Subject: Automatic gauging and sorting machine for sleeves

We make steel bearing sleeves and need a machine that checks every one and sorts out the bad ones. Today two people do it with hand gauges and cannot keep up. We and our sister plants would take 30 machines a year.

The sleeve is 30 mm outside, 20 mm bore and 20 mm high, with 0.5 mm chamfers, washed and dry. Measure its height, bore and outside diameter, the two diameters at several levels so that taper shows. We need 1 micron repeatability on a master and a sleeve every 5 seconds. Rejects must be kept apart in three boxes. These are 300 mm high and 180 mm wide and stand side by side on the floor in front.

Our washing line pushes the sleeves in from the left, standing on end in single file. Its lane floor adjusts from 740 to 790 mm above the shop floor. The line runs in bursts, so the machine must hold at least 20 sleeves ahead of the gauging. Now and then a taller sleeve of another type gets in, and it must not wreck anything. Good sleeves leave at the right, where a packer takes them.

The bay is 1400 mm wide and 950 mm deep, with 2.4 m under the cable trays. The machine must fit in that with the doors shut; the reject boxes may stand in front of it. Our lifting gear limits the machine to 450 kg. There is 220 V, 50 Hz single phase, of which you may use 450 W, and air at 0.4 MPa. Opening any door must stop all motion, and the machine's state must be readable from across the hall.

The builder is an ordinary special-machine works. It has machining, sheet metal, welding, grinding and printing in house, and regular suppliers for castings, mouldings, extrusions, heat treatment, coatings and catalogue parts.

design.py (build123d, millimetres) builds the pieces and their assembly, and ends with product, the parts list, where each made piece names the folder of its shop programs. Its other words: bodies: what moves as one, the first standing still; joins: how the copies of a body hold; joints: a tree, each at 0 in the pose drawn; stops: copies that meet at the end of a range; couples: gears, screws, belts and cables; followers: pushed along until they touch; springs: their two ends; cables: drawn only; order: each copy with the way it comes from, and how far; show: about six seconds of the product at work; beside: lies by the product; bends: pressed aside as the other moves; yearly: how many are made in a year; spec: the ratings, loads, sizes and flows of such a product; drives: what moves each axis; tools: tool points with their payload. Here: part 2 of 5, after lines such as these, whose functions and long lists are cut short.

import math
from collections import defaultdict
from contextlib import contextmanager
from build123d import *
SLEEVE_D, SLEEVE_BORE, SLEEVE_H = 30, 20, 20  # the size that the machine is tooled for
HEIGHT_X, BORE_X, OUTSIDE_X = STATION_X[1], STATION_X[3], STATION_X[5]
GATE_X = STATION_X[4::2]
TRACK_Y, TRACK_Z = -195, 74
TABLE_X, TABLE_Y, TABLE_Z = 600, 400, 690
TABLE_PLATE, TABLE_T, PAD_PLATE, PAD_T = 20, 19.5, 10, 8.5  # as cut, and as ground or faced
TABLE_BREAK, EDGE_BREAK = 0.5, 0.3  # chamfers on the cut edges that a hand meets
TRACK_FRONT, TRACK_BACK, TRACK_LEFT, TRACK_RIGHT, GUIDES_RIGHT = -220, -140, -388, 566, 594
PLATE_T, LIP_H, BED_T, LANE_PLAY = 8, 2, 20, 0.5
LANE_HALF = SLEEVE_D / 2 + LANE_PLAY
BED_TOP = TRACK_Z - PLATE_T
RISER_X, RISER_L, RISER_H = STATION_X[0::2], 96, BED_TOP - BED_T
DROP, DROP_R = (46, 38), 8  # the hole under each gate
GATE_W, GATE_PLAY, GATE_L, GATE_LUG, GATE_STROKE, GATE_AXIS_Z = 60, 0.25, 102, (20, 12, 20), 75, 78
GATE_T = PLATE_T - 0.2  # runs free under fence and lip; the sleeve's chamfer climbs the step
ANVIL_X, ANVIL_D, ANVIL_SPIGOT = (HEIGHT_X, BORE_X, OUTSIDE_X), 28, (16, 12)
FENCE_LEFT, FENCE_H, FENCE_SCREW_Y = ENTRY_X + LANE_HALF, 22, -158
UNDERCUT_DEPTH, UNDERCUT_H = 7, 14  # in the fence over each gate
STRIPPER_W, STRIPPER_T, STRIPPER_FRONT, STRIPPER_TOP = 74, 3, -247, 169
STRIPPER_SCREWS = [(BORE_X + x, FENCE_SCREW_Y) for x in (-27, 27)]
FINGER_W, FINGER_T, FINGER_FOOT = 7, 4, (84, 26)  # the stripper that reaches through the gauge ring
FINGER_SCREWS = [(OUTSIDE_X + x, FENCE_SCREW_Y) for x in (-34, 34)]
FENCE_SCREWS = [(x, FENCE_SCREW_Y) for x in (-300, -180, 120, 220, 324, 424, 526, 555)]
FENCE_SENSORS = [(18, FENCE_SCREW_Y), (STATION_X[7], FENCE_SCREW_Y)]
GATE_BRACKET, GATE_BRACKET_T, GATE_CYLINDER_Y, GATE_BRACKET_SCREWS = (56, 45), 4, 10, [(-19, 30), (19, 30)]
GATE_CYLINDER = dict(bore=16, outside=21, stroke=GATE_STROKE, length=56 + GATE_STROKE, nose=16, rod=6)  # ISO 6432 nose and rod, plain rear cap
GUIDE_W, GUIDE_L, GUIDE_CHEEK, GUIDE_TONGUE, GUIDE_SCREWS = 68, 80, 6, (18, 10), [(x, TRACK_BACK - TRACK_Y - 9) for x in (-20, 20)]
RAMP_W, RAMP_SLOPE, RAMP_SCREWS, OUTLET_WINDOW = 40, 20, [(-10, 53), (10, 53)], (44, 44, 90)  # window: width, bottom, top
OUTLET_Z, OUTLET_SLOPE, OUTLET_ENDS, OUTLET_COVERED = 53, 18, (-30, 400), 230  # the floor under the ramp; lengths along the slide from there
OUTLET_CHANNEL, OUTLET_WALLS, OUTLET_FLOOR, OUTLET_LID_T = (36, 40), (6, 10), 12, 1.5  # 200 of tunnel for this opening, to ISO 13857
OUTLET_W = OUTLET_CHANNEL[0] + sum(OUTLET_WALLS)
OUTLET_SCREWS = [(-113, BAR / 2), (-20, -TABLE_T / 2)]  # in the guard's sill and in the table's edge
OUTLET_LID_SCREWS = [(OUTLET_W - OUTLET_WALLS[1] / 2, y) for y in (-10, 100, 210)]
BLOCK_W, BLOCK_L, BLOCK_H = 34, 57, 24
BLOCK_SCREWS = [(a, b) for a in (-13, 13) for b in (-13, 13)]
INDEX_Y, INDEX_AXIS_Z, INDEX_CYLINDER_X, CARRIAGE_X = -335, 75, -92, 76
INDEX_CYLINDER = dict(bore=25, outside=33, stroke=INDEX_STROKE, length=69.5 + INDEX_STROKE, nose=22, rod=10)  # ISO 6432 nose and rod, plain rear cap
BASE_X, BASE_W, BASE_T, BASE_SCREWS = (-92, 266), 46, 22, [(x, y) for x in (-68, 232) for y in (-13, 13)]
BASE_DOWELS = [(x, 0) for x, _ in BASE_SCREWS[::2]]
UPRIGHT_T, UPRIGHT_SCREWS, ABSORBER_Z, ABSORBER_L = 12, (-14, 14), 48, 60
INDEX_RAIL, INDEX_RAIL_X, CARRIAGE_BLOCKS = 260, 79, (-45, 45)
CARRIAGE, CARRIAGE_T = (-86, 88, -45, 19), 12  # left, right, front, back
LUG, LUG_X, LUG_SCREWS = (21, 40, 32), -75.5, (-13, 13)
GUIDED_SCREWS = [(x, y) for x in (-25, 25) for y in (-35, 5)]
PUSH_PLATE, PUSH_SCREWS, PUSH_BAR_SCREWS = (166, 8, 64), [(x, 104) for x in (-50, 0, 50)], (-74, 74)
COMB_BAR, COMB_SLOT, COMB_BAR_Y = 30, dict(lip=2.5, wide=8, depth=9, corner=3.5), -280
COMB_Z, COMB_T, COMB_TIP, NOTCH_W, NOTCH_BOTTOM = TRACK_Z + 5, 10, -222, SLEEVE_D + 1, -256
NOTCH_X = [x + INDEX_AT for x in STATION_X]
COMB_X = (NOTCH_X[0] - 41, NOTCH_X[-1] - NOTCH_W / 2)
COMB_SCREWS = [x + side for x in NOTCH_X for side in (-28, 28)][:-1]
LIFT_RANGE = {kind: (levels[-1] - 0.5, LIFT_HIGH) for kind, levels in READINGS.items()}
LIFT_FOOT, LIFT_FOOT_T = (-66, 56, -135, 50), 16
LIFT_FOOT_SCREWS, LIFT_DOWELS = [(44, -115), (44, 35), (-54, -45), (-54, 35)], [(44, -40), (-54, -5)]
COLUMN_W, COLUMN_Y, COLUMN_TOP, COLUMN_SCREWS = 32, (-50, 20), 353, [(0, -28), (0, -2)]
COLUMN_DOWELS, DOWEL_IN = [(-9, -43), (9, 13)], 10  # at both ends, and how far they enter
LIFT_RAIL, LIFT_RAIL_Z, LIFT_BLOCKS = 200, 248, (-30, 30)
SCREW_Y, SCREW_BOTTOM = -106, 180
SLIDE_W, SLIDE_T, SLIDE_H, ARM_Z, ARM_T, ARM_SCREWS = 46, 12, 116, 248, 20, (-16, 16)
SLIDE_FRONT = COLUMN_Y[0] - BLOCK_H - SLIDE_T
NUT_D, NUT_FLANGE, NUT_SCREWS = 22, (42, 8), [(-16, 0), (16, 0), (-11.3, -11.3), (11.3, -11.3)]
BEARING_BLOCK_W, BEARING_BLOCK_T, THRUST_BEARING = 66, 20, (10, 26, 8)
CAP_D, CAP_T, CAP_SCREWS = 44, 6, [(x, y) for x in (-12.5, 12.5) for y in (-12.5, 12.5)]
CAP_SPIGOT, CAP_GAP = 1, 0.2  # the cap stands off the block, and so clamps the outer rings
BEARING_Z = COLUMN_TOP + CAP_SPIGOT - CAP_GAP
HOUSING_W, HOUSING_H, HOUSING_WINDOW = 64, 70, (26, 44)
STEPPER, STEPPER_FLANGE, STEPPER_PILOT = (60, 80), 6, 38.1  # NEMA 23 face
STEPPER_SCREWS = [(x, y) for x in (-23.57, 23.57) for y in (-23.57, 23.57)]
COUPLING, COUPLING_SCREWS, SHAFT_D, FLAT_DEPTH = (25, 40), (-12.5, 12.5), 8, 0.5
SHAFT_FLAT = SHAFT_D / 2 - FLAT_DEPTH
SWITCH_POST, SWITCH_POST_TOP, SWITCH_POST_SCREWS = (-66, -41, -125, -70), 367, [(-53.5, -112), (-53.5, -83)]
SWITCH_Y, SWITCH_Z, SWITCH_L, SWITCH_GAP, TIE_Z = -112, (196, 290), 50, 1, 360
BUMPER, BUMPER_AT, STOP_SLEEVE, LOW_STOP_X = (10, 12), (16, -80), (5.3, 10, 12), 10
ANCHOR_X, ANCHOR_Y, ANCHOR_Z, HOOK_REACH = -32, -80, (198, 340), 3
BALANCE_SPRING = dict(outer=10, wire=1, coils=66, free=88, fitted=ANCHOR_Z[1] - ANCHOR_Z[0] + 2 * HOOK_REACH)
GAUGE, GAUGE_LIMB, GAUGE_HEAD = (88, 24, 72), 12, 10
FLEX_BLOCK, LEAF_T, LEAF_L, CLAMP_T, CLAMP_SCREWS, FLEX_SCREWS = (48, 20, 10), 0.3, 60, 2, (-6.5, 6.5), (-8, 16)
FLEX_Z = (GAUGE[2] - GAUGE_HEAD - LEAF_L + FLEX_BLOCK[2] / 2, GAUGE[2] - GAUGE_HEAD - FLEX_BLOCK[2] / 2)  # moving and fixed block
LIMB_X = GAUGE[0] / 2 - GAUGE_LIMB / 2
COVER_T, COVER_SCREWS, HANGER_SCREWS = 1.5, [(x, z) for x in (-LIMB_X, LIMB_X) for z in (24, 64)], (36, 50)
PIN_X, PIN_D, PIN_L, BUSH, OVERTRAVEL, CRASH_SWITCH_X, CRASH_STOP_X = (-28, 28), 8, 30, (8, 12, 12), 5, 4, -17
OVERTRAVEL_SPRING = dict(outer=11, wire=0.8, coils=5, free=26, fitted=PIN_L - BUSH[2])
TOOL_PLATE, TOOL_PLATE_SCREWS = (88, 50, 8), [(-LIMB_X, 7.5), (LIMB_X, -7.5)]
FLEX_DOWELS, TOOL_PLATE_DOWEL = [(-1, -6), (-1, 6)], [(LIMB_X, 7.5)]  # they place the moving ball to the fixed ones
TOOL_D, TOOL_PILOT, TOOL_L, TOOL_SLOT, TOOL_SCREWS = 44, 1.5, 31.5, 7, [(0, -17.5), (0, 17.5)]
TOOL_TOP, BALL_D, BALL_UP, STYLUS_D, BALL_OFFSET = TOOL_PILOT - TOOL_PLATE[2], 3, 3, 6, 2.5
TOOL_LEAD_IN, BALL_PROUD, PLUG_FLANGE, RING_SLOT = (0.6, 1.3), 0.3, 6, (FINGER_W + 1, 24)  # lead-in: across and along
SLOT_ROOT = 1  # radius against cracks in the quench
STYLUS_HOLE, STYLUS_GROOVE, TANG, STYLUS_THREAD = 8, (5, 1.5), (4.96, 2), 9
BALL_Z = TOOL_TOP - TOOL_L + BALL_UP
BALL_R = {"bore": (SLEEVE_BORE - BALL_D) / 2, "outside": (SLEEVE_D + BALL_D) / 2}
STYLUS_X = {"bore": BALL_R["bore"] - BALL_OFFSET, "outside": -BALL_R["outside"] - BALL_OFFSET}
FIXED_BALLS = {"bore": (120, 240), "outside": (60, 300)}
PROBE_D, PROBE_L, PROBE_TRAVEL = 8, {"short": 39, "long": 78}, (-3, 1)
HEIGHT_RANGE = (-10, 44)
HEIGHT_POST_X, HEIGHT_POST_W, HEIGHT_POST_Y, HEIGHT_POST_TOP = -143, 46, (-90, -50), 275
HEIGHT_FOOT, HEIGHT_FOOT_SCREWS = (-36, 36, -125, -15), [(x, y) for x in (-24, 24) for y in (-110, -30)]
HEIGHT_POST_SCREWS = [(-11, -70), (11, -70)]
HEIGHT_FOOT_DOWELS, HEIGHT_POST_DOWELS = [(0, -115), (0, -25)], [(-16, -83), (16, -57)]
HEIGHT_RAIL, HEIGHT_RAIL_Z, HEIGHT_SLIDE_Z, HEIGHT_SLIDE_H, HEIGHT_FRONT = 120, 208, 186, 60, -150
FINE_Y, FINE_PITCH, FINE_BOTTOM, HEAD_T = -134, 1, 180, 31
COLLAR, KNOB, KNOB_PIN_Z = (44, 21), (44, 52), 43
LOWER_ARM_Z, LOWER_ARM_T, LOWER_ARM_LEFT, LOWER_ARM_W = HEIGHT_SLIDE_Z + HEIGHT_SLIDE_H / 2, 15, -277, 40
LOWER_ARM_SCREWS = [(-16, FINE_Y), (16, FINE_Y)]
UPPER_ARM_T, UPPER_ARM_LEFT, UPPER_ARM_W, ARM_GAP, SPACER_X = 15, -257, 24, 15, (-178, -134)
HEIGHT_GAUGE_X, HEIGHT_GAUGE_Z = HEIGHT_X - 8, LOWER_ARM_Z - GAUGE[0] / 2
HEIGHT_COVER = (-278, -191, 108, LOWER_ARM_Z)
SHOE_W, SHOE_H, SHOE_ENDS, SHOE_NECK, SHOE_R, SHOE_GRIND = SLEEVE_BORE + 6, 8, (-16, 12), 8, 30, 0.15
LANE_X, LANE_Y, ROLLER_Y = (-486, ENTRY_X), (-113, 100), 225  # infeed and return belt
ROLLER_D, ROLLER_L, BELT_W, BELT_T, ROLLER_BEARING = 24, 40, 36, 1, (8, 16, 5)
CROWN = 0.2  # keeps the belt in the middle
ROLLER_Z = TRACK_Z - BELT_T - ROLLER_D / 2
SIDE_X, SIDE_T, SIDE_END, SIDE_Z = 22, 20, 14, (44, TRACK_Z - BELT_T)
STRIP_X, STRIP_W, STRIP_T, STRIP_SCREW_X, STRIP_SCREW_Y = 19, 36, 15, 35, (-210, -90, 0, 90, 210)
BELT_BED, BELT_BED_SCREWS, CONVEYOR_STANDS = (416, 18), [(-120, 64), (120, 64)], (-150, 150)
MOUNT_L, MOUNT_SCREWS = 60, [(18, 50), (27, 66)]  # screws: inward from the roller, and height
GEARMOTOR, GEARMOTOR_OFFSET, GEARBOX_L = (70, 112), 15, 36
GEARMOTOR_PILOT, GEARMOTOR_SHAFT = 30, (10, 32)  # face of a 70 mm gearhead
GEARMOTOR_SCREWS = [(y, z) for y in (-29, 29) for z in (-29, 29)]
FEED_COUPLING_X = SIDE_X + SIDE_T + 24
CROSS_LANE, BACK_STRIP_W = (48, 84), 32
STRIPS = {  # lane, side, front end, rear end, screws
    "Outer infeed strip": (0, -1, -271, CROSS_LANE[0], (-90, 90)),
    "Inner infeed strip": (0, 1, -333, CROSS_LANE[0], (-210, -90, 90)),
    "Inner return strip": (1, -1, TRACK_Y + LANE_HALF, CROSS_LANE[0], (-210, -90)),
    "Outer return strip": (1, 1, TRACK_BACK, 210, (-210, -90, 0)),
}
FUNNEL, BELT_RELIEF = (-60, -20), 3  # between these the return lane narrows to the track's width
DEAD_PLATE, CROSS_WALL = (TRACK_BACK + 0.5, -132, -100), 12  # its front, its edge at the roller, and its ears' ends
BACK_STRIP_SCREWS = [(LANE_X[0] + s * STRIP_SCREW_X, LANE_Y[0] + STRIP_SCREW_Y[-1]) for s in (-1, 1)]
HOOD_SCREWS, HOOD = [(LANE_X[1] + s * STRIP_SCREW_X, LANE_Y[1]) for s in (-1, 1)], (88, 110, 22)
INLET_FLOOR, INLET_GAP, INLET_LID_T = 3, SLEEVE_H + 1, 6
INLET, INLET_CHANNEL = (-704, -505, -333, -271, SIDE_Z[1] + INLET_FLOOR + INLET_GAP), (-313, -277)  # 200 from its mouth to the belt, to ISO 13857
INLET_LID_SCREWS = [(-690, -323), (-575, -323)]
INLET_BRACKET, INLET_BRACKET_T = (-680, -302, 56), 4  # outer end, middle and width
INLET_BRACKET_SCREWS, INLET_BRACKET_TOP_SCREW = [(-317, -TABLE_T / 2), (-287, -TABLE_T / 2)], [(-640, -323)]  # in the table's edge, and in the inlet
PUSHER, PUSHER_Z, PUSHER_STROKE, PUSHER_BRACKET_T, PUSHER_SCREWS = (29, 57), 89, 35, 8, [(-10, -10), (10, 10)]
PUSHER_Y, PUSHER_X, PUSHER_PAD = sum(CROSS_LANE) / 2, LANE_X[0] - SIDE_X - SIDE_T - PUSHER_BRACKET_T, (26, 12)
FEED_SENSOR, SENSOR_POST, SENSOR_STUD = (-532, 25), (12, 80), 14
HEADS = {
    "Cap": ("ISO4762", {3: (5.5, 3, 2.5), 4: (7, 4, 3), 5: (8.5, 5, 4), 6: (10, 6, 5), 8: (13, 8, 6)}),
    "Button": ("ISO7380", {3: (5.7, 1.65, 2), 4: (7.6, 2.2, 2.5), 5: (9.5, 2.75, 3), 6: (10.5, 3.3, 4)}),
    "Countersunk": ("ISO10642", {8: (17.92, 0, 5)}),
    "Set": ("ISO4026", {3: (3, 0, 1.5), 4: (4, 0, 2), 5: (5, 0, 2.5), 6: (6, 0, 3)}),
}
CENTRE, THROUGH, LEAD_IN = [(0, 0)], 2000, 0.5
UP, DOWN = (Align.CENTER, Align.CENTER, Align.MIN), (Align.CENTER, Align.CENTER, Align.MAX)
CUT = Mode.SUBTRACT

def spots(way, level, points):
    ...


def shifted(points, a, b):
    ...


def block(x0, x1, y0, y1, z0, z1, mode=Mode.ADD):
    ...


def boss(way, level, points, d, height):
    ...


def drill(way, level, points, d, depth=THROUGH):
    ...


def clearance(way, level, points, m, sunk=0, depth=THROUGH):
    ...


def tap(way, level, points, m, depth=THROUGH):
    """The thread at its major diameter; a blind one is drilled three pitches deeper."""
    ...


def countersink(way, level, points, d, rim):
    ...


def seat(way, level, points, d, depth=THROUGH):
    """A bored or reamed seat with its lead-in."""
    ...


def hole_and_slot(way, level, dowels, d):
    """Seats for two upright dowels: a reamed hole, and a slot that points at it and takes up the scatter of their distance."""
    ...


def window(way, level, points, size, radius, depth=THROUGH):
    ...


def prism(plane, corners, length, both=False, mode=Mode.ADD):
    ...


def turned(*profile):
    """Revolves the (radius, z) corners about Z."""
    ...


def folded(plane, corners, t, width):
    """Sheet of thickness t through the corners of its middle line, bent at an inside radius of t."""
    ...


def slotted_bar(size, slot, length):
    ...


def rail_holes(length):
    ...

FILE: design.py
def make_anvil():
    r, length = ANVIL_SPIGOT[0] / 2 - 0.02, ANVIL_SPIGOT[1]
    with BuildPart() as anvil:
        turned((0, PLATE_T), (ANVIL_D / 2 - 0.5, PLATE_T), (ANVIL_D / 2, PLATE_T - 0.5), (ANVIL_D / 2, 0), (r, 0), (r, LEAD_IN - length), (r - LEAD_IN, -length), (0, -length))
        tap("-Z", -length, CENTRE, 5, 10)
    return anvil.part


def make_fence():
    """Undercut over each gate, so that a reject has room to tip as it falls; the edge above guides and strips it."""
    with BuildPart() as fence:
        block(FENCE_LEFT, GUIDES_RIGHT, LANE_HALF, TRACK_BACK - TRACK_Y - 1, 0, FENCE_H)
        drill("+Z", FENCE_H, [(OUTSIDE_X, 0)], TOOL_D + 3, FENCE_H - LIP_H)  # room for the gauge ring
        window("-Z", 0, [(x, 0) for x in GATE_X], (DROP[0], 2 * (LANE_HALF + UNDERCUT_DEPTH)), DROP_R, UNDERCUT_H)
        clearance("+Z", FENCE_H, shifted(FENCE_SCREWS, 0, -TRACK_Y), 5, 6)
        clearance("+Z", FENCE_H, shifted(STRIPPER_SCREWS + FINGER_SCREWS, 0, -TRACK_Y), 5)
        tap("+Z", FENCE_H, shifted(FENCE_SENSORS, 0, -TRACK_Y), 6, SENSOR_STUD + 2)
    return fence.part


def make_stripper():
    """Holds a tight sleeve down when the plug rises, and shields the plug."""
    mid, front, top = STRIPPER_T / 2, STRIPPER_FRONT - TRACK_Y, STRIPPER_TOP - TRACK_Z - FENCE_H
    with BuildPart() as stripper:
        folded(Plane.YZ, [(TRACK_BACK - TRACK_Y - 5, mid), (front + mid, mid), (front + mid, top)], STRIPPER_T, STRIPPER_W)
        drill("+Z", STRIPPER_T, CENTRE, SLEEVE_BORE + 3)
        clearance("+Z", STRIPPER_T, shifted(STRIPPER_SCREWS, -BORE_X, -TRACK_Y), 5)
        window("-Y", front, [(0, top)], (22, 2 * (top - 18)), 10, STRIPPER_T)
    return stripper.part


def make_ring_stripper():
    """Its finger lies across the sleeve, in the slot of the gauge ring, and holds the sleeve down when the ring rises."""
    (width, depth), middle, half = FINGER_FOOT, FENCE_SCREW_Y - TRACK_Y, FINGER_W / 2
    side = [(half, -SLEEVE_D / 2), (half, middle - depth / 2), (width / 2, middle - depth / 2), (width / 2, middle + depth / 2)]
    with BuildPart() as stripper:
        with BuildSketch() as outline:
            Polygon(*side, *[(-x, y) for x, y in reversed(side)], align=None)
            fillet(outline.vertices(), 2)
        extrude(amount=FINGER_T)
        clearance("+Z", FINGER_T, shifted(FINGER_SCREWS, -OUTSIDE_X, -TRACK_Y), 5)
    return stripper.part


def make_gate():
    half, (lug_w, lug_l, lug_h) = GATE_W / 2 - GATE_PLAY, GATE_LUG
    with BuildPart() as gate:
        block(-half, half, 0, GATE_L, 0, GATE_T)
        chamfer(gate.edges().filter_by(Axis.Z), 2)
        block(-lug_w / 2, lug_w / 2, GATE_L - lug_l, GATE_L, 0, lug_h)
        drill("+Y", GATE_L, [(0, GATE_AXIS_Z - BED_TOP)], 6, lug_l)  # M6
    return gate.part


def make_gate_bracket():
    (width, foot), mid = GATE_BRACKET, GATE_BRACKET_T / 2
    with BuildPart() as bracket:
        folded(Plane.YZ, [(foot, mid), (-mid, mid), (-mid, GATE_AXIS_Z - 8)], GATE_BRACKET_T, width)
        with BuildSketch(Plane.XZ):
            with Locations((0, GATE_AXIS_Z - 8)):
                Circle(width / 2)
        extrude(amount=GATE_BRACKET_T)
        drill("+Y", 0, [(0, GATE_AXIS_Z)], GATE_CYLINDER["nose"] + 0.5)
        clearance("+Z", GATE_BRACKET_T, GATE_BRACKET_SCREWS, 6)
    return bracket.part


def make_gate_guide():
    """Carries and guides the open gate behind the track; its tongue lies under the bed."""
    back, half, bottom, top = TRACK_BACK - TRACK_Y, GUIDE_W / 2, RISER_H - GUIDE_TONGUE[1], BED_TOP + GUIDE_CHEEK
    with BuildPart() as guide:
        block(-half, half, back, back + GUIDE_L, bottom, top)
        block(-half, half, back - GUIDE_TONGUE[0], back, bottom, RISER_H)
        block(-GATE_W / 2, GATE_W / 2, back, back + GUIDE_L, BED_TOP, top, CUT)
        clearance("-Z", bottom, GUIDE_SCREWS, 5)
    return guide.part


def make_exit_ramp():
    """The comb pushes each good sleeve over the track's end, and it slides out by its own weight."""
    top = TRACK_Z - 0.5
    low = top - (TABLE_X - TRACK_RIGHT) * math.tan(math.radians(RAMP_SLOPE))
    with BuildPart() as ramp:
        prism(Plane.XZ, [(TRACK_RIGHT, RISER_H), (TABLE_X, RISER_H), (TABLE_X, low), (TRACK_RIGHT, top)], RAMP_W / 2, both=True)
        clearance("+X", TABLE_X, RAMP_SCREWS, 4, 13)
    return ramp.part


def outlet_place():
    return Pos(TABLE_X, TRACK_Y, OUTLET_Z) * Rot(-OUTLET_SLOPE, 0, 0)


def make_outlet_slide():
    """Runs down +y, its floor on z = 0; the sleeves enter through the inner wall, and queue in the open end."""
    (first, last), (inner, outer), (width, depth) = OUTLET_ENDS, OUTLET_WALLS, OUTLET_CHANNEL
    holes = [tuple((outlet_place().inverse() * Pos(TABLE_X, *p)).position)[1:] for p in OUTLET_SCREWS]
    with BuildPart() as slide:
        block(0, OUTLET_W, first - outer, last + outer, -OUTLET_FLOOR, depth)
        with BuildSketch() as channel:
            Polygon((-outer, first), (inner + width, first), (inner + width, last), (inner, last), (inner, 50), (1.5, 20), (-outer, 20), align=None)
            fillet([v for v in channel.vertices() if v.X > OUTLET_W / 2 or v.Y > OUTLET_COVERED], 8.5)
        extrude(amount=depth, mode=CUT)
        clearance("+X", OUTLET_W, holes, 5)
        tap("+Z", depth, OUTLET_LID_SCREWS, 4, 12)
    return slide.part


def make_outlet_lid():
    """Makes the slide a tunnel, which keeps fingers from the comb and the last gate."""
    with BuildPart() as lid:
        block(0.5, OUTLET_W + 2, OUTLET_ENDS[0] - OUTLET_WALLS[1], OUTLET_COVERED, 0, OUTLET_LID_T)
        fillet(lid.edges().filter_by(Axis.Z), 2)
        chamfer(lid.edges().filter_by(Plane.XY), EDGE_BREAK)
        clearance("+Z", OUTLET_LID_T, OUTLET_LID_SCREWS, 4)
    return lid.part


# ---------------------------------------------------------------- Transfer

def upright_screws():
    return [(x, y) for x in (BASE_X[0] + UPRIGHT_T / 2, BASE_X[1] - UPRIGHT_T / 2) for y in UPRIGHT_SCREWS]


def make_transfer_base():
    with BuildPart() as base:
        block(*BASE_X, -BASE_W / 2, BASE_W / 2, 0, BASE_T)
        clearance("+Z", BASE_T, BASE_SCREWS, 6, 7)
        hole_and_slot("+Z", BASE_T, BASE_DOWELS, 6)
        clearance("-Z", 0, upright_screws(), 5, 8)
        tap("+Z", BASE_T, [(INDEX_RAIL_X + x, 0) for x in rail_holes(INDEX_RAIL)], 4, 12)
    return base.part


def upright(top):
    block(-UPRIGHT_T / 2, UPRIGHT_T / 2, -BASE_W / 2, BASE_W / 2, 0, top - BASE_T)
    tap("-Z", 0, [(0, y) for y in UPRIGHT_SCREWS], 5, 13)
    drill("+X", UPRIGHT_T / 2, [(0, ABSORBER_Z - BASE_T)], 10)  # M10 x 1 for the shock absorber


def make_cylinder_upright():
    with BuildPart() as plate:
        upright(INDEX_AXIS_Z + 20)
        chamfer(plate.edges().filter_by(Axis.X).group_by(Axis.Z)[-1], 8)
        drill("+X", UPRIGHT_T / 2, [(0, INDEX_AXIS_Z - BASE_T)], INDEX_CYLINDER["nose"] + 0.5)
    return plate.part


def make_stop_upright():
    with BuildPart() as plate:
        upright(ABSORBER_Z + 12)
        chamfer(plate.edges().filter_by(Axis.X).group_by(Axis.Z)[-1], 8)
    return plate.part


def carriage_block_screws():
    return [p for x in CARRIAGE_BLOCKS for p in shifted(BLOCK_SCREWS, x, 0)]


def make_index_carriage():
    with BuildPart() as carriage:
        block(*CARRIAGE, 0, CARRIAGE_T)
        clearance("+Z", CARRIAGE_T, carriage_block_screws(), 4, 5)
        tap("+Z", CARRIAGE_T, GUIDED_SCREWS + [(LUG_X, y) for y in LUG_SCREWS], 5)
    return carriage.part


def make_rod_lug():
    with BuildPart() as lug:
        Box(*LUG, align=UP)
        clearance("+Z", LUG[2], [(0, y) for y in LUG_SCREWS], 5, 6)
        drill("+X", LUG[0] / 2, [(0, INDEX_AXIS_Z - BASE_T - BLOCK_H - CARRIAGE_T)], 10)  # M10 x 1.25
    return lug.part


def make_push_plate():
    bottom = COMB_Z - COMB_BAR
    with BuildPart() as plate:
        Box(*PUSH_PLATE, align=UP)
        fillet(plate.edges().filter_by(Axis.Y), 4)
        clearance("+Y", PUSH_PLATE[1] / 2, shifted(PUSH_SCREWS, 0, -bottom), 6)
        clearance("+Y", PUSH_PLATE[1] / 2, [(x, COMB_BAR / 2) for x in PUSH_BAR_SCREWS], 5)
    return plate.part


def make_comb_bar():
    with BuildPart() as bar:
        slotted_bar(COMB_BAR, COMB_SLOT, COMB_X[1] - COMB_X[0])
    return bar.part


def make_comb():
    """Eight notches at the stations' pitch; its right end pushes the ninth sleeve out."""
    tip, depth = COMB_TIP - COMB_BAR_Y, COMB_TIP - NOTCH_BOTTOM
    with BuildPart() as comb:
        with BuildSketch() as outline:
            with Locations((COMB_X[0], -COMB_BAR / 2)):
                Rectangle(COMB_X[1] - COMB_X[0], tip + COMB_BAR / 2, align=Align.MIN)
            with Locations(*[(x, tip) for x in NOTCH_X[:-1]]):
                RectangleRounded(NOTCH_W, 2 * depth, 10, mode=CUT)
            chamfer(outline.vertices().group_by(Axis.Y)[-1], 4)
        extrude(amount=COMB_T)
        clearance("+Z", COMB_T, [(x, 0) for x in COMB_SCREWS], 5)
    return comb.part


# ---------------------------------------------------------------- Lifts (x = 0 at the station)

def make_lift_foot():
    with BuildPart() as foot:
        block(*LIFT_FOOT, 0, LIFT_FOOT_T)
        chamfer(foot.edges().filter_by(Axis.Z), 3)
        clearance("+Z", LIFT_FOOT_T, LIFT_FOOT_SCREWS, 8)
        hole_and_slot("+Z", LIFT_FOOT_T, LIFT_DOWELS, 6)
        hole_and_slot("+Z", LIFT_FOOT_T, COLUMN_DOWELS, 6)
        clearance("-Z", 0, COLUMN_SCREWS, 8, 9)
        clearance("-Z", 0, SWITCH_POST_SCREWS, 6, 9)
    return foot.part


def lift_stop(kind):
    """The column has a hole for each lift's low stop, one on either side of the rail."""
    return LOW_STOP_X if kind == "bore" else -LOW_STOP_X, ARM_Z + LIFT_BLOCKS[0] - BLOCK_L / 2 + LIFT_RANGE[kind][0] - STOP_SLEEVE[1] / 2


def make_lift_column():
    with BuildPart() as column:
        block(-COLUMN_W / 2, COLUMN_W / 2, *COLUMN_Y, LIFT_FOOT_T, COLUMN_TOP)
        tap("-Z", LIFT_FOOT_T, COLUMN_SCREWS, 8, 16)
        tap("+Z", COLUMN_TOP, COLUMN_SCREWS, 8, 18)
        tap("-Y", COLUMN_Y[0], [(0, LIFT_RAIL_Z + z) for z in rail_holes(LIFT_RAIL)], 4, 10.5)
        tap("-Y", COLUMN_Y[0], [lift_stop(kind) for kind in LIFT_RANGE], 5, 10)
        seat("-Z", LIFT_FOOT_T, COLUMN_DOWELS, 6, DOWEL_IN + 2)
        seat("+Z", COLUMN_TOP, COLUMN_DOWELS, 6, DOWEL_IN + 2)
    return column.part


def make_switch_post():
    left, right = SWITCH_POST[:2]
    with BuildPart() as post:
        block(*SWITCH_POST, LIFT_FOOT_T, SWITCH_POST_TOP)
        tap("-Z", LIFT_FOOT_T, SWITCH_POST_SCREWS, 6, 16)
        drill("+X", right, [(SWITCH_Y, z) for z in SWITCH_Z], 8)  # M8 x 1
        clearance("+X", right, [(SCREW_Y, TIE_Z)], 5)
        tap("+X", right, [(ANCHOR_Y, ANCHOR_Z[1])], 4, 10)
    return post.part


def make_tie_spacer():
    with BuildPart() as spacer:
        Cylinder(5, -SWITCH_POST[1] - BEARING_BLOCK_W / 2, align=UP)
        clearance("-Z", 0, CENTRE, 5)
    return spacer.part


def make_bearing_block():
    """Sits on the column; x = y = 0 on the ball screw."""
    half, (_, outer, width) = BEARING_BLOCK_W / 2, THRUST_BEARING
    with BuildPart() as housing:
        block(-half, half, -half, COLUMN_Y[1] - SCREW_Y, 0, BEARING_BLOCK_T)
        chamfer(housing.edges().filter_by(Axis.Z), 3)
        boss("+Z", BEARING_BLOCK_T, CENTRE, STEPPER_PILOT - 0.06, 2)
        drill("-Z", 0, CENTRE, 21)
        seat("-Z", 0, CENTRE, outer, BEARING_Z - COLUMN_TOP + 2 * width)
        tap("+Z", BEARING_BLOCK_T, STEPPER_SCREWS, 5)
        clearance("+Z", BEARING_BLOCK_T, shifted(COLUMN_SCREWS, 0, -SCREW_Y), 8)
        hole_and_slot("-Z", 0, shifted(COLUMN_DOWELS, 0, -SCREW_Y), 6)
        tap("-Z", 0, CAP_SCREWS + shifted([BUMPER_AT], 0, -SCREW_Y), 4, 10)
        tap("-X", -half, [(0, TIE_Z - COLUMN_TOP)], 5, 13.5)
    return housing.part


def make_bearing_cap():
    r = THRUST_BEARING[1] / 2 - 0.05
    with BuildPart() as cap:
        turned((10.5, CAP_SPIGOT), (r - 0.3, CAP_SPIGOT), (r, CAP_SPIGOT - 0.3), (r, 0), (CAP_D / 2, 0), (CAP_D / 2, 1 - CAP_T), (CAP_D / 2 - 1, -CAP_T), (7, -CAP_T), (7, -1), (10.5, -1))
        clearance("+Z", 0, CAP_SCREWS, 4)
    return cap.part


def make_coupling_housing():
    with BuildPart() as housing:
        Box(HOUSING_W, HOUSING_W, HOUSING_H, align=UP)
        chamfer(housing.edges().filter_by(Axis.Z), 3)
        seat("+Z", HOUSING_H, CENTRE, STEPPER_PILOT)
        countersink("-Z", 0, CENTRE, STEPPER_PILOT, STEPPER_PILOT + 2 * LEAD_IN)
        clearance("+Z", HOUSING_H, STEPPER_SCREWS, 5)
        window("+X", HOUSING_W / 2, [(0, HOUSING_H - 28)], HOUSING_WINDOW, 8, HOUSING_W / 2)  # for the coupling's screws
    return housing.part


def slide_screws():
    return [p for z in LIFT_BLOCKS for p in shifted(BLOCK_SCREWS, 0, z)]


def make_lift_slide():
    with BuildPart() as slide:
        block(-SLIDE_W / 2, SLIDE_W / 2, 0, SLIDE_T, -SLIDE_H / 2, SLIDE_H / 2)
        clearance("-Y", 0, slide_screws(), 4, 5)
        clearance("+Y", SLIDE_T, [(x, 0) for x in ARM_SCREWS], 5, 5.5)
        tap("-X", -SLIDE_W / 2, [(ANCHOR_Y - SLIDE_FRONT, ANCHOR_Z[0] - ARM_Z)], 4, 8)
    return slide.part


def lift_arm(corners, turn):
    """An arm from the slide to the gauge, which hangs on two pins; x = y = 0 over the station."""
    screw_y, top = SCREW_Y - TRACK_Y, ARM_T / 2
    with BuildSketch(Plane.XY.offset(-top)) as outline:
        Polygon(*corners, *[(-x, y) for x, y in reversed(corners)], align=None)
        fillet(outline.vertices().filter_by(lambda v: v.Y < corners[0][1]), 7)
    extrude(outline.sketch, amount=ARM_T, dir=(0, 0, 1))
    seat("+Z", top, [(0, screw_y)], NUT_D)
    tap("+Z", top, shifted(NUT_SCREWS, 0, screw_y), 4, 10)
    tap("+Y", corners[0][1], [(x, 0) for x in ARM_SCREWS], 5, 11)
    with Locations(Rot(0, 0, turn)):
        seat("+Z", top, [(x, 0) for x in PIN_X], BUSH[1])
        drill("+Z", top, [(CRASH_SWITCH_X, 0)], 8)  # M8 x 1
        tap("+Z", top, [(CRASH_STOP_X, 0)], 5)


def make_bore_arm():
    with BuildPart() as arm:
        lift_arm([(SLIDE_W / 2, SLIDE_FRONT - TRACK_Y), (SLIDE_W / 2, 66), (13, 50), (13, -42)], 90)
    return arm.part


def make_outside_arm():
    with BuildPart() as arm:
        lift_arm([(SLIDE_W / 2, SLIDE_FRONT - TRACK_Y), (SLIDE_W / 2, 16), (GAUGE[0] / 2, 16), (GAUGE[0] / 2, -16)], 0)
    return arm.part


def coil(outer, wire, fitted, **_):
    Cylinder(outer / 2, fitted, align=UP)
    drill("-Z", 0, CENTRE, outer - 2 * wire)


def make_balance_spring():
    with BuildPart() as spring:
        coil(**BALANCE_SPRING)
        drill("+Y", 10, [(0, 4.5), (0, BALANCE_SPRING["fitted"] - 4.5)], 8)  # the hooks' eyes
    return spring.part


def make_overtravel_spring():
    with BuildPart() as spring:
        coil(**OVERTRAVEL_SPRING)
    return spring.part


# ---------------------------------------------------------------- Gauges

def make_gauge_frame():
    half, thick, height = GAUGE[0] / 2, GAUGE[1] / 2, GAUGE[2]
    inner = half - GAUGE_LIMB
    with BuildPart() as frame:
        Box(*GAUGE, align=UP)
        window("-Y", -thick, CENTRE, (2 * inner, 2 * (height - GAUGE_HEAD)), 4.5)
        seat("-X", -half, [(0, FLEX_Z[0])], PROBE_D, GAUGE_LIMB)
        drill("+X", half, [(0, FLEX_Z[0])], 4, GAUGE_LIMB)  # stop screw
        drill("-Y", -thick, [(-LIMB_X, FLEX_Z[0])], 3, thick)  # the probe's clamp screw
        drill("-X", -half, [(0, z) for z in HANGER_SCREWS], 5, GAUGE_LIMB)
        tap("-Y", -thick, COVER_SCREWS, 3, 7)
        tap("+Y", thick, COVER_SCREWS, 3, 7)
        tap("-Z", 0, TOOL_PLATE_SCREWS, 3, 8)
        seat("-Z", 0, TOOL_PLATE_DOWEL, 4, 8)
        seat("+Z", height, FLEX_DOWELS, 4, GAUGE_HEAD)
        drill("+Z", height, [(x, 0) for x in PIN_X], 6, GAUGE_HEAD + 3)
        clearance("+Z", height, [(x, 0) for x in FLEX_SCREWS], 4, depth=GAUGE_HEAD)
    return frame.part


def make_flexure_block():
    with BuildPart() as flexure:
        Box(*FLEX_BLOCK)
        with Locations(*[(x, 0, -FLEX_BLOCK[2] / 2) for x in STYLUS_X.values()]):
            Box(STYLUS_GROOVE[0], FLEX_BLOCK[1], STYLUS_GROOVE[1], align=UP, mode=CUT)
        clearance("+Z", FLEX_BLOCK[2] / 2, [(x, 0) for x in STYLUS_X.values()], 3)
        hole_and_slot("+Z", FLEX_BLOCK[2] / 2, FLEX_DOWELS, 4)
        tap("-Z", -FLEX_BLOCK[2] / 2, [(x, 0) for x in FLEX_SCREWS], 4)
        tap("+X", FLEX_BLOCK[0] / 2, [(y, 0) for y in CLAMP_SCREWS], 3, 7)
        tap("-X", -FLEX_BLOCK[0] / 2, [(y, 0) for y in CLAMP_SCREWS], 3, 7)
    return flexure.part


def make_leaf():
    with BuildPart() as leaf:
        Box(LEAF_T, FLEX_BLOCK[1], LEAF_L)
        clearance("+X", LEAF_T, [(y, s * (LEAF_L - FLEX_BLOCK[2]) / 2) for y in CLAMP_SCREWS for s in (-1, 1)], 3)
    return leaf.part


def make_leaf_clamp():
    with BuildPart() as clamp:
        Box(CLAMP_T, *FLEX_BLOCK[1:])
        clearance("+X", CLAMP_T, [(y, 0) for y in CLAMP_SCREWS], 3)
    return clamp.part


def make_gauge_cover():
    with BuildPart() as cover:
        Box(GAUGE[0], COVER_T, GAUGE[2], align=UP)
        fillet(cover.edges().filter_by(Axis.Y), 1)
        clearance("+Y", COVER_T, COVER_SCREWS, 3)
        drill("+Y", COVER_T, [(-LIMB_X, FLEX_Z[0])], 4)  # for the key on the probe's screw
        window("+Y", COVER_T, [(FLEX_BLOCK[0] / 2 - 1, 44)], (11, 36), 1)
    return cover.part


def make_tool_plate():
    with BuildPart() as plate:
        Box(*TOOL_PLATE, align=DOWN)
        fillet(plate.edges().filter_by(Axis.Z), 6)
        seat("-Z", -TOOL_PLATE[2], CENTRE, TOOL_D, TOOL_PILOT)
        drill("+Z", 0, [(x, 0) for x in STYLUS_X.values()], STYLUS_HOLE)
        clearance("+Z", 0, TOOL_SCREWS, 4)
        clearance("-Z", -TOOL_PLATE[2], TOOL_PLATE_SCREWS, 3, 3.5)
        seat("-Z", -TOOL_PLATE[2], TOOL_PLATE_DOWEL, 4)
    return plate.part


def ball_seat(x, z, length=BALL_D + 1):
    """Drilled from +x, until a ball that bears in the drill's point has its middle at x; epoxy only keeps it there."""
    r, point_angle = BALL_D / 2 + 0.025, math.radians(59)
    tip, cone = x - BALL_D / 2 / math.sin(point_angle), r / math.tan(point_angle)
    with Locations(*spots("+X", tip, [(0, z)])):
        Cone(0, r, cone, align=UP, mode=CUT)
    drill("-X", tip + cone, [(0, z)], 2 * r, length)


def make_bore_plug():
    r, flange, (across, along) = SLEEVE_BORE / 2 - BALL_PROUD, TOOL_D / 2 - 0.02, TOOL_LEAD_IN
    with BuildPart() as plug:
        turned((0, 0), (flange - LEAD_IN, 0), (flange, -LEAD_IN), (flange, -PLUG_FLANGE), (r, -PLUG_FLANGE), (r, along - TOOL_L), (r - across, -TOOL_L), (0, -TOOL_L))
        window("+Z", 0, [(STYLUS_X["bore"] + (TOOL_D - TOOL_SLOT) / 2, 0)], (TOOL_D, TOOL_SLOT), SLOT_ROOT)
        tap("+Z", 0, TOOL_SCREWS, 4)
        with Locations(*[Rot(0, 0, angle) for angle in FIXED_BALLS["bore"]]):
            ball_seat(BALL_R["bore"], BALL_UP - TOOL_L)
    return plug.part


def make_outside_ring():
    """Slotted across for the stripper's finger; each ball's blind seat is drilled through the opposite wall."""
    r, outer, (across, along) = SLEEVE_D / 2 + BALL_PROUD, TOOL_D / 2 - 0.02, TOOL_LEAD_IN
    with BuildPart() as ring:
        turned((6, 0), (outer - LEAD_IN, 0), (outer, -LEAD_IN), (outer, LEAD_IN - TOOL_L), (outer - LEAD_IN, -TOOL_L), (r + across, -TOOL_L), (r, along - TOOL_L), (r, SLEEVE_H - TOOL_L), (6, SLEEVE_H - TOOL_L))
        block(-TOOL_D, 0.8 - r, -TOOL_SLOT / 2, TOOL_SLOT / 2, -TOOL_L, 0, CUT)
        window("+Y", TOOL_D, [(0, -TOOL_L)], (RING_SLOT[0], 2 * RING_SLOT[1]), SLOT_ROOT)
        tap("+Z", 0, TOOL_SCREWS, 4)
        with Locations(*[Rot(0, 0, angle + 180) for angle in FIXED_BALLS["outside"]]):
            ball_seat(-BALL_R["outside"], BALL_UP - TOOL_L, TOOL_D)
    return ring.part


def make_stylus():
    """A screw draws its tang into a groove of the flexure, which sets the ball's place and direction."""
    r, bottom, top = STYLUS_D / 2, LEAD_IN - BALL_UP, FLEX_Z[0] - FLEX_BLOCK[2] / 2 + STYLUS_GROOVE[1] - BALL_Z
    with BuildPart() as stylus:
        turned((0, bottom), (r - 0.3, bottom), (r, bottom + 0.3), (r, top - 0.3), (r - 0.3, top), (0, top))
        with Locations(Rot(0, 0, 0), Rot(0, 0, 180)):
            block(TANG[0] / 2, r, -r, r, top - TANG[1], top, CUT)
        tap("+Z", top, CENTRE, 3, STYLUS_THREAD)
        ball_seat(BALL_OFFSET, 0)
    return stylus.part


# ---------------------------------------------------------------- Height station (x = 0 at its post)

def make_height_foot():
    with BuildPart() as foot:
        block(*HEIGHT_FOOT, 0, LIFT_FOOT_T)
        chamfer(foot.edges().filter_by(Axis.Z), 3)
        clearance("+Z", LIFT_FOOT_T, HEIGHT_FOOT_SCREWS, 8)
        hole_and_slot("+Z", LIFT_FOOT_T, HEIGHT_FOOT_DOWELS, 6)
        hole_and_slot("+Z", LIFT_FOOT_T, HEIGHT_POST_DOWELS, 6)
        clearance("-Z", 0, HEIGHT_POST_SCREWS, 8, 9)
    return foot.part


def height_stop():
    return LOW_STOP_X, HEIGHT_SLIDE_Z - BLOCK_L / 2 + HEIGHT_RANGE[0] - STOP_SLEEVE[1] / 2


def make_height_post():
    with BuildPart() as post:
        block(-HEIGHT_POST_W / 2, HEIGHT_POST_W / 2, *HEIGHT_POST_Y, LIFT_FOOT_T, HEIGHT_POST_TOP)
        tap("-Z", LIFT_FOOT_T, HEIGHT_POST_SCREWS, 8, 16)
        tap("+Z", HEIGHT_POST_TOP, HEIGHT_POST_SCREWS, 8, 16)
        tap("-Y", HEIGHT_POST_Y[0], [(0, HEIGHT_RAIL_Z + z) for z in rail_holes(HEIGHT_RAIL)], 4, 10.5)
        tap("-Y", HEIGHT_POST_Y[0], [height_stop()], 5, 10)
        seat("-Z", LIFT_FOOT_T, HEIGHT_POST_DOWELS, 6, DOWEL_IN + 2)
    return post.part


def make_height_head():
    half = HEIGHT_POST_W / 2
    with BuildPart() as head:
        block(-half, half, HEIGHT_FRONT, HEIGHT_POST_Y[1], 0, HEAD_T)
        clearance("+Z", HEAD_T, HEIGHT_POST_SCREWS, 8, 9)
        seat("+Z", HEAD_T, [(0, FINE_Y)], BUSH[1])
        countersink("-Z", 0, [(0, FINE_Y)], BUSH[1], BUSH[1] + 2 * LEAD_IN)
        drill("-X", -half, [(FINE_Y, HEAD_T / 2)], 4, half)  # lock screw
    return head.part

def make_height_slide():
    half, back, top = HEIGHT_POST_W / 2, HEIGHT_POST_Y[0] - BLOCK_H, HEIGHT_SLIDE_H / 2
    with BuildPart() as slide:
        block(-half, half, HEIGHT_FRONT, back, -top, top)
        clearance("-Y", HEIGHT_FRONT, BLOCK_SCREWS, 4, 11)
        drill("+Z", top, [(0, FINE_Y)], 8)  # M8 x 1
        drill("-Z", -top, [(0, FINE_Y)], 10, HEIGHT_SLIDE_H - 20)
        tap("+Z", top, LOWER_ARM_SCREWS, 4, 9)
    return slide.part


def make_fine_screw():
    """M8 x 1 below the groove for its E-clip; z = 0 under the head."""
    bottom, top = FINE_BOTTOM - HEIGHT_POST_TOP, HEAD_T + COLLAR[1] + KNOB[1] - 2
    with BuildPart() as screw:
        turned((0, bottom), (3.3, bottom), (4, bottom + 0.7), (4, -8), (3.2, -8), (3.2, -5), (4, -5), (4, -0.8), (3, -0.8), (3, -0.05), (3.98, -0.05), (3.98, top - LEAD_IN), (3.48, top), (0, top))
        drill("+X", 4, [(0, HEAD_T + COLLAR[1] + KNOB_PIN_Z)], 3)
    return screw.part


def make_thrust_collar():
    with BuildPart() as collar:
        turned((4, 0), (COLLAR[0] / 2 - 1, 0), (COLLAR[0] / 2, 1), (COLLAR[0] / 2, COLLAR[1] - 1), (COLLAR[0] / 2 - 1, COLLAR[1]), (4, COLLAR[1]))
        drill("+Y", COLLAR[0] / 2, [(0, COLLAR[1] / 2)], 5, COLLAR[0] / 2)
    return collar.part


def make_height_knob():
    with BuildPart() as knob:
        turned((4, 0), (KNOB[0] / 2 - 1, 0), (KNOB[0] / 2, 1), (KNOB[0] / 2, KNOB[1] - 1), (KNOB[0] / 2 - 1, KNOB[1]), (4, KNOB[1]))
        drill("-X", -KNOB[0] / 2, [(0, KNOB_PIN_Z)], 3, 0.8 * KNOB[0])
    return knob.part


def probe_point():
    return [(HEIGHT_GAUGE_X + FLEX_Z[0] - HEIGHT_POST_X, TRACK_Y)]


def hanger_points():
    return [(HEIGHT_GAUGE_X + z - HEIGHT_POST_X, TRACK_Y) for z in HANGER_SCREWS]


def spacer_points():
    return [(x - HEIGHT_POST_X, TRACK_Y) for x in SPACER_X]


def make_lower_arm():
    half, left, front, back = HEIGHT_POST_W / 2, LOWER_ARM_LEFT - HEIGHT_POST_X, TRACK_Y - LOWER_ARM_W / 2, TRACK_Y + LOWER_ARM_W / 2
    root = HEIGHT_POST_Y[0] - BLOCK_H
    with BuildPart() as arm:
        with BuildSketch() as outline:
            Polygon((left, front), (half, front), (half, root), (-half, root), (-half, back), (left, back), align=None)
            fillet(outline.vertices().sort_by_distance((-half, back, 0))[0], 10)
        extrude(amount=LOWER_ARM_T)
        drill("+Z", LOWER_ARM_T, [(0, FINE_Y)], 16)
        drill("+Z", LOWER_ARM_T, probe_point(), PROBE_D + 1)
        clearance("+Z", LOWER_ARM_T, LOWER_ARM_SCREWS, 4, 6)
        clearance("+Z", LOWER_ARM_T, hanger_points(), 5)
        tap("+Z", LOWER_ARM_T, spacer_points(), 5)
    return arm.part


def make_upper_arm():
    front = TRACK_Y - UPPER_ARM_W / 2
    with BuildPart() as arm:
        block(UPPER_ARM_LEFT - HEIGHT_POST_X, HEIGHT_POST_W / 2, front, front + UPPER_ARM_W, 0, UPPER_ARM_T)
        seat("+Z", UPPER_ARM_T, probe_point(), PROBE_D)
        clearance("+Z", UPPER_ARM_T, spacer_points(), 5, 6)
        drill("-Y", front, [(probe_point()[0][0], UPPER_ARM_T / 2)], 3, UPPER_ARM_W / 2)
    return arm.part


def make_arm_spacer():
    with BuildPart() as spacer:
        Cylinder(8, ARM_GAP, align=UP)
        clearance("-Z", 0, CENTRE, 5)
    return spacer.part


def make_height_shoe(stock=0):
    """Its sole bridges the bore, so that the ground land, whose middle is the origin, rests on the sleeve that stands on the anvil."""
    face, top = HEIGHT_GAUGE_X + FLEX_Z[0] - FLEX_BLOCK[2] / 2 - HEIGHT_X, HEIGHT_GAUGE_Z - TRACK_Z - SLEEVE_H
    heel, toe = SHOE_ENDS
    with BuildPart() as shoe:
        with BuildSketch(Plane.XZ) as outline:
            Polygon((heel, -stock), (toe, -stock), (toe, SHOE_H), (face - 4, SHOE_H), (face - 4, top - 23), (face, top - 23), (face, top + 15), (heel, top + 15), align=None)
            fillet([v for v in outline.vertices() if abs(v.X - face + 4) < 0.01], 3.5)
        extrude(amount=SHOE_NECK / 2, both=True)
        block(heel, toe, -SHOE_W / 2, SHOE_W / 2, -stock, SHOE_H)
        with BuildSketch(Plane.XZ):
            Rectangle(40, 2 * SHOE_H)
            with Locations((0, SHOE_R - SHOE_GRIND)):
                Circle(SHOE_R, mode=CUT)
        extrude(amount=SHOE_W, both=True, mode=CUT)
        clearance("-X", heel, [(0, top - x) for x in FLEX_SCREWS], 4)
    return shoe.part


def height_cover_screws():
    return [(HEIGHT_GAUGE_X + COVER_SCREWS[0][1], HEIGHT_GAUGE_Z + x) for x in (-LIMB_X, LIMB_X)]


def make_height_cover():
    left, right, bottom, top = HEIGHT_COVER
    with BuildPart() as cover:
        block(left, right, -COVER_T, 0, bottom, top - 0.5)
        fillet(cover.edges().filter_by(Axis.Y), 2)
        clearance("+Y", 0, height_cover_screws(), 3)
        window("+Y", 0, [(HEIGHT_X - 2, 165)], (18, 80), 8.5)
    return cover.part


# ---------------------------------------------------------------- Feeder

def stand_screws():
    return [(s * (SIDE_X + SIDE_T / 2), y) for s in (-1, 1) for y in CONVEYOR_STANDS]


def mount_screws(end):
    return [(end * (ROLLER_Y - y), z) for y, z in MOUNT_SCREWS]


def make_conveyor_side():
    """x = 0 is the inner face."""
    rollers = [(-ROLLER_Y, ROLLER_Z), (ROLLER_Y, ROLLER_Z)]
    with BuildPart() as side:
        block(0, SIDE_T, -ROLLER_Y - SIDE_END, ROLLER_Y + SIDE_END, *SIDE_Z)
        drill("-X", 0, rollers, 13)
        seat("-X", 0, rollers, ROLLER_BEARING[1], ROLLER_BEARING[2] + 0.1)  # H7: the side slides off the bearings when the belt is changed
        clearance("+X", SIDE_T, BELT_BED_SCREWS, 5, 6)
        tap("+X", SIDE_T, mount_screws(-1) + mount_screws(1), 5, 13)
        tap("+Z", SIDE_Z[1], [(STRIP_SCREW_X - SIDE_X, y) for y in STRIP_SCREW_Y], 5, 12)
        clearance("+Z", SIDE_Z[1], [(SIDE_T / 2, y) for y in CONVEYOR_STANDS], 5, 6)
    return side.part


def make_belt_bed():
    with BuildPart() as bed:
        block(-SIDE_X, SIDE_X, -BELT_BED[0] / 2, BELT_BED[0] / 2, SIDE_Z[1] - BELT_BED[1], SIDE_Z[1])
        tap("+X", SIDE_X, BELT_BED_SCREWS, 5, 13)
        tap("-X", -SIDE_X, BELT_BED_SCREWS, 5, 13)
    return bed.part


def make_conveyor_stand():
    with BuildPart() as stand:
        Box(2 * (SIDE_X + SIDE_T), 20, SIDE_Z[0], align=UP)
        clearance("+Z", SIDE_Z[0], [(s * (SIDE_X + SIDE_T / 2), 0) for s in (-1, 1)], 5)
    return stand.part


def roller(reach):
    """Along z, with a journal in each bearing; the one at +z runs out to reach."""
    r, journal, back = ROLLER_D / 2, ROLLER_BEARING[0] / 2, SIDE_X + ROLLER_BEARING[2]
    half = lambda end: [(r, ROLLER_L / 4), (r - CROWN, ROLLER_L / 2 - 0.5), (r - CROWN - 0.5, ROLLER_L / 2), (5, ROLLER_L / 2), (5, SIDE_X), (journal, SIDE_X), (journal, end - LEAD_IN), (journal - LEAD_IN, end), (0, end)]
    turned(*[(x, -z) for x, z in reversed(half(back))], *half(reach))


def make_tail_roller():
    with BuildPart() as tail:
        roller(SIDE_X + ROLLER_BEARING[2])
    return tail.part


def make_head_roller():
    with BuildPart() as head:
        roller(FEED_COUPLING_X - 5)
        block(-SHAFT_D, SHAFT_D, SHAFT_FLAT, SHAFT_D, FEED_COUPLING_X - 19, FEED_COUPLING_X, CUT)
    return head.part


def make_motor_mount():
    """Along +x from the conveyor's side; y = z = 0 on the roller."""
    half = GEARMOTOR[0] / 2
    with BuildPart() as mount:
        block(0, MOUNT_L, -half, half, GEARMOTOR_OFFSET - half, GEARMOTOR_OFFSET + half)
        seat("+X", MOUNT_L, CENTRE, GEARMOTOR_PILOT)
        clearance("+X", MOUNT_L, [(s * y, z - ROLLER_Z) for y, z in MOUNT_SCREWS for s in (-1, 1)], 5, 6)
        tap("+X", MOUNT_L, shifted(GEARMOTOR_SCREWS, 0, GEARMOTOR_OFFSET), 5, 12)
        drill("+Z", GEARMOTOR_OFFSET + half, [(FEED_COUPLING_X - SIDE_X - SIDE_T + x, 0) for x in COUPLING_SCREWS], 7, GEARMOTOR_OFFSET + half)
    return mount.part


def strip_screws(name):
    lane, side, _, _, screws = STRIPS[name]
    return [(LANE_X[lane] + side * STRIP_SCREW_X, LANE_Y[lane] + y) for y in screws]


def guide_strip(name):
    lane, side, front, back, _ = STRIPS[name]
    with BuildSketch(Plane((LANE_X[lane] + side * (STRIP_X + STRIP_W / 2), (front + back) / 2, 0))) as outline:
        RectangleRounded(STRIP_W, back - front, 3)
    extrude(outline.sketch, amount=STRIP_T)
    clearance("+Z", STRIP_T, strip_screws(name), 5)


def make_outer_infeed_strip():
    with BuildPart() as strip:
        guide_strip("Outer infeed strip")
        tap("+Z", STRIP_T, [FEED_SENSOR], 6)
    return strip.part


def make_inner_infeed_strip():
    """Runs on past the motor mount to face the inlet, and closes the lane's front end."""
    name, x = "Inner infeed strip", LANE_X[0]
    front, back = STRIPS[name][2:4]
    left, face, neck, right, step = INLET[1] + 1, x + STRIP_X, x + SIDE_X + SIDE_T - 1, x + STRIP_X + STRIP_W, front + 40
    hollow = [(face, INLET_CHANNEL[0], 0), (neck, step, 0)]
    with BuildPart() as strip:
        with BuildSketch() as outline:
            Polygon((left, front), (neck, front), (neck, step), (right, step), (right, back), (face, back), (face, INLET_CHANNEL[0]), (left, INLET_CHANNEL[0]), align=None)
            fillet([v for v in outline.vertices() if tuple(v) not in hollow], 3)
            fillet([v for v in outline.vertices() if tuple(v) in hollow], 7)
        extrude(amount=STRIP_T)
        clearance("+Z", STRIP_T, strip_screws(name), 5)
        belt_relief(x)
    return strip.part


def dead_plate_relief():
    block(LANE_X[0], 0, TRACK_FRONT, DEAD_PLATE[2] + 1, 0, BELT_T, CUT)


def belt_relief(x):
    block(x - STRIP_X, x + STRIP_X, -TABLE_Y, TABLE_Y, 0, BELT_RELIEF, CUT)


def funnel(side):
    """The return lane's edge where it narrows, front to back."""
    return [(LANE_X[1] + side * half, y) for half, y in zip((LANE_HALF, STRIP_X), FUNNEL)]


def make_inner_return_strip():
    """Runs on over the track to the entry station; its arm closes the front of the cross lane."""
    name = "Inner return strip"
    front, back = STRIPS[name][2:4]
    right, left, arm_end = LANE_X[1] - STRIP_X, LANE_X[1] - STRIP_X - STRIP_W, LANE_X[0] + STRIP_X + STRIP_W + 0.5
    with BuildPart() as strip:
        with BuildSketch() as outline:
            Polygon((left, front), (LANE_X[1] - LANE_HALF, front), *funnel(-1), (right, back), (arm_end, back), (arm_end, back - CROSS_WALL), (left, back - CROSS_WALL), align=None)
            inside, *outside = outline.vertices().sort_by_distance((left, back - CROSS_WALL, 0))
            fillet([v for v in outside if v.Y not in FUNNEL], 3)
            fillet(outline.vertices().sort_by_distance(inside)[0], 8)
        extrude(amount=STRIP_T)
        clearance("+Z", STRIP_T, strip_screws(name), 5)
        dead_plate_relief()
        belt_relief(LANE_X[1])
    return strip.part


def make_outer_return_strip():
    name = "Outer return strip"
    front, back = STRIPS[name][2:4]
    left, right = LANE_X[1] + STRIP_X, LANE_X[1] + STRIP_X + STRIP_W
    with BuildPart() as strip:
        with BuildSketch() as outline:
            Polygon((LANE_X[1] + LANE_HALF, front), (right, front), (right, back), (left, back), *reversed(funnel(1)), align=None)
            fillet([v for v in outline.vertices() if v.Y not in FUNNEL], 3)
        extrude(amount=STRIP_T)
        clearance("+Z", STRIP_T, strip_screws(name), 5)
        dead_plate_relief()
        belt_relief(LANE_X[1])
    return strip.part


def make_back_strip():
    left, front = LANE_X[0] - STRIP_X - STRIP_W, CROSS_LANE[1]
    with BuildPart() as strip:
        block(left, LANE_X[1] - STRIP_X, front, front + BACK_STRIP_W, 0, STRIP_T)
        block(LANE_X[0] - STRIP_X - 1, LANE_X[0] + STRIP_X, front, front + BACK_STRIP_W, 0, BELT_RELIEF, CUT)  # clears the belt
        block(LANE_X[0] + STRIP_X, LANE_X[1], front, front + BACK_STRIP_W, 0, BELT_T, CUT)
        clearance("+Z", STRIP_T, BACK_STRIP_SCREWS + HOOD_SCREWS[:1], 5)
    return strip.part


def make_bridge():
    with BuildPart() as bridge:
        block(LANE_X[0] + STRIP_X, LANE_X[1] - STRIP_X, CROSS_LANE[0], CROSS_LANE[1] + BACK_STRIP_W, 0, BELT_T)
        clearance("+Z", BELT_T, BACK_STRIP_SCREWS[1:] + HOOD_SCREWS[:1], 5)
    return bridge.part


def make_dead_plate():
    """Carries the sleeves from the return belt's roller to the track; x = 0 in the lane's middle."""
    (front, edge, back), half = DEAD_PLATE, SIDE_X + SIDE_T
    with BuildPart() as plate:
        block(-half, half, front, back, 0, BELT_T)
        window("+Z", BELT_T, [(0, back)], (2 * STRIP_X + 2, 2 * (back - edge)), 1)
        clearance("+Z", BELT_T, [(s * STRIP_SCREW_X, LANE_Y[1] + STRIP_SCREW_Y[0]) for s in (-1, 1)], 5)
    return plate.part


def make_hood():
    width, length, height = HOOD
    with BuildPart() as hood:
        block(-width / 2, width / 2, 0, length, 0, height)
        block(-STRIP_X, STRIP_X, 0, length, 0, 8, CUT)
        clearance("+Z", height, shifted(HOOD_SCREWS, -LANE_X[1], -CROSS_LANE[1]), 5, 7)
    return hood.part


def inlet_screw():
    return [(LANE_X[0] - STRIP_SCREW_X, LANE_Y[0] + STRIP_SCREW_Y[0])]


def make_inlet():
    height = INLET[4] - SIDE_Z[1]
    with BuildPart() as inlet:
        block(*INLET[:4], 0, height)
        fillet(inlet.edges().filter_by(Axis.Z).group_by(Axis.X)[0], 2)
        block(*INLET[:2], *INLET_CHANNEL, INLET_FLOOR, height, CUT)
        clearance("+Z", height, inlet_screw(), 5)
        tap("+Z", height, INLET_LID_SCREWS, 4, 12)
        tap("-Z", 0, INLET_BRACKET_TOP_SCREW, 5, 9)
    return inlet.part


def make_inlet_lid():
    """Makes the inlet a tunnel, which keeps fingers from the belt; its edge turns back sleeves too tall for the height shoe and the strippers."""
    with BuildPart() as lid:
        block(*INLET[:4], 0, INLET_LID_T)
        fillet(lid.edges().filter_by(Axis.Z), 2)
        chamfer(lid.edges().filter_by(Plane.XY), EDGE_BREAK)
        clearance("+Z", INLET_LID_T, INLET_LID_SCREWS, 4)
        clearance("+Z", INLET_LID_T, inlet_screw(), 5)
    return lid.part


def make_inlet_bracket():
    """Carries the inlet's outer end from the table's edge."""
    (end, middle, width), t = INLET_BRACKET, INLET_BRACKET_T
    leg, top = -TABLE_X - t / 2, SIDE_Z[1] - t / 2
    with BuildPart() as bracket:
        folded(Plane.XZ.offset(-middle), [(leg, 2 - TABLE_T), (leg, top), (end, top)], t, width)
        drill("-X", -TABLE_X - t, INLET_BRACKET_SCREWS, 6.5)  # room to set its height
        clearance("+Z", SIDE_Z[1], INLET_BRACKET_TOP_SCREW, 5)
    return bracket.part


def make_pusher_bracket():
    half = PUSHER[0] / 2 + 1.5
    with BuildPart() as bracket:
        with BuildSketch(Plane.YZ) as outline:
            Polygon((-half, SIDE_Z[0]), (38, SIDE_Z[0]), (38, SIDE_Z[1] - 1), (half, SIDE_Z[1] - 1), (half, PUSHER_Z + half), (-half, PUSHER_Z + half), align=None)
            fillet(outline.vertices(), 4.5)
        extrude(amount=PUSHER_BRACKET_T)
        drill("-X", 0, [(0, PUSHER_Z)], 10)
        clearance("-X", 0, shifted(PUSHER_SCREWS, 0, PUSHER_Z), 4)
        clearance("-X", 0, shifted(mount_screws(1), LANE_Y[0] - PUSHER_Y, 0), 5)
    return bracket.part


def make_pusher_pad():
    with BuildPart() as pad:
        Cylinder(PUSHER_PAD[0] / 2, PUSHER_PAD[1], align=UP)
        chamfer(pad.edges().group_by(Axis.Z)[-1], 1)
        clearance("+Z", PUSHER_PAD[1], CENTRE, 4, 5)
    return pad.part


def make_sensor_post():
    r, height = SENSOR_POST[0] / 2, SENSOR_POST[1]
    with BuildPart() as post:
        turned((0, -SENSOR_STUD), (2.3, -SENSOR_STUD), (3, 0.7 - SENSOR_STUD), (3, -2), (2.3, -2), (2.3, 0), (r, 0), (r, height - LEAD_IN), (r - LEAD_IN, height), (0, height))  # M6
    return post.part


# ---------------------------------------------------------------- Bought parts, by their catalogue sizes

def hexagon(flats, z0, z1, mode=Mode.ADD):
    with BuildSketch(Plane.XY.offset(z0)) as outline:
        RegularPolygon(flats / 2, 6, major_radius=False)
    extrude(outline.sketch, amount=z1 - z0, mode=mode)


def make_screw(kind, m, length):
    head, high, key = HEADS[kind][1][m]
    r, rim = m / 2, head / 2
    top = {
        "Cap": [(r, 0), (rim, 0), (rim, 0.9 * high), (0.9 * rim, high), (0, high)],
        "Button": [(r, 0), (rim, 0), (rim, 0.15 * high), (0.8 * rim, 0.65 * high), (0.45 * rim, high), (0, high)],
        "Countersunk": [(r, r - rim), (rim, 0), (0, 0)],
        "Set": [(r, 0), (0, 0)],
    }[kind]
    with BuildPart() as screw:
        turned((0, -length), (r - 0.12 * m, -length), (r, 0.12 * m - length), *top)
        hexagon(key, high - 0.35 * m, high, CUT)
    return screw.part


def make_nut(m, flats, high):
    with BuildPart() as nut:
        hexagon(flats, 0, high)
        drill("-Z", 0, CENTRE, m)
    return nut.part
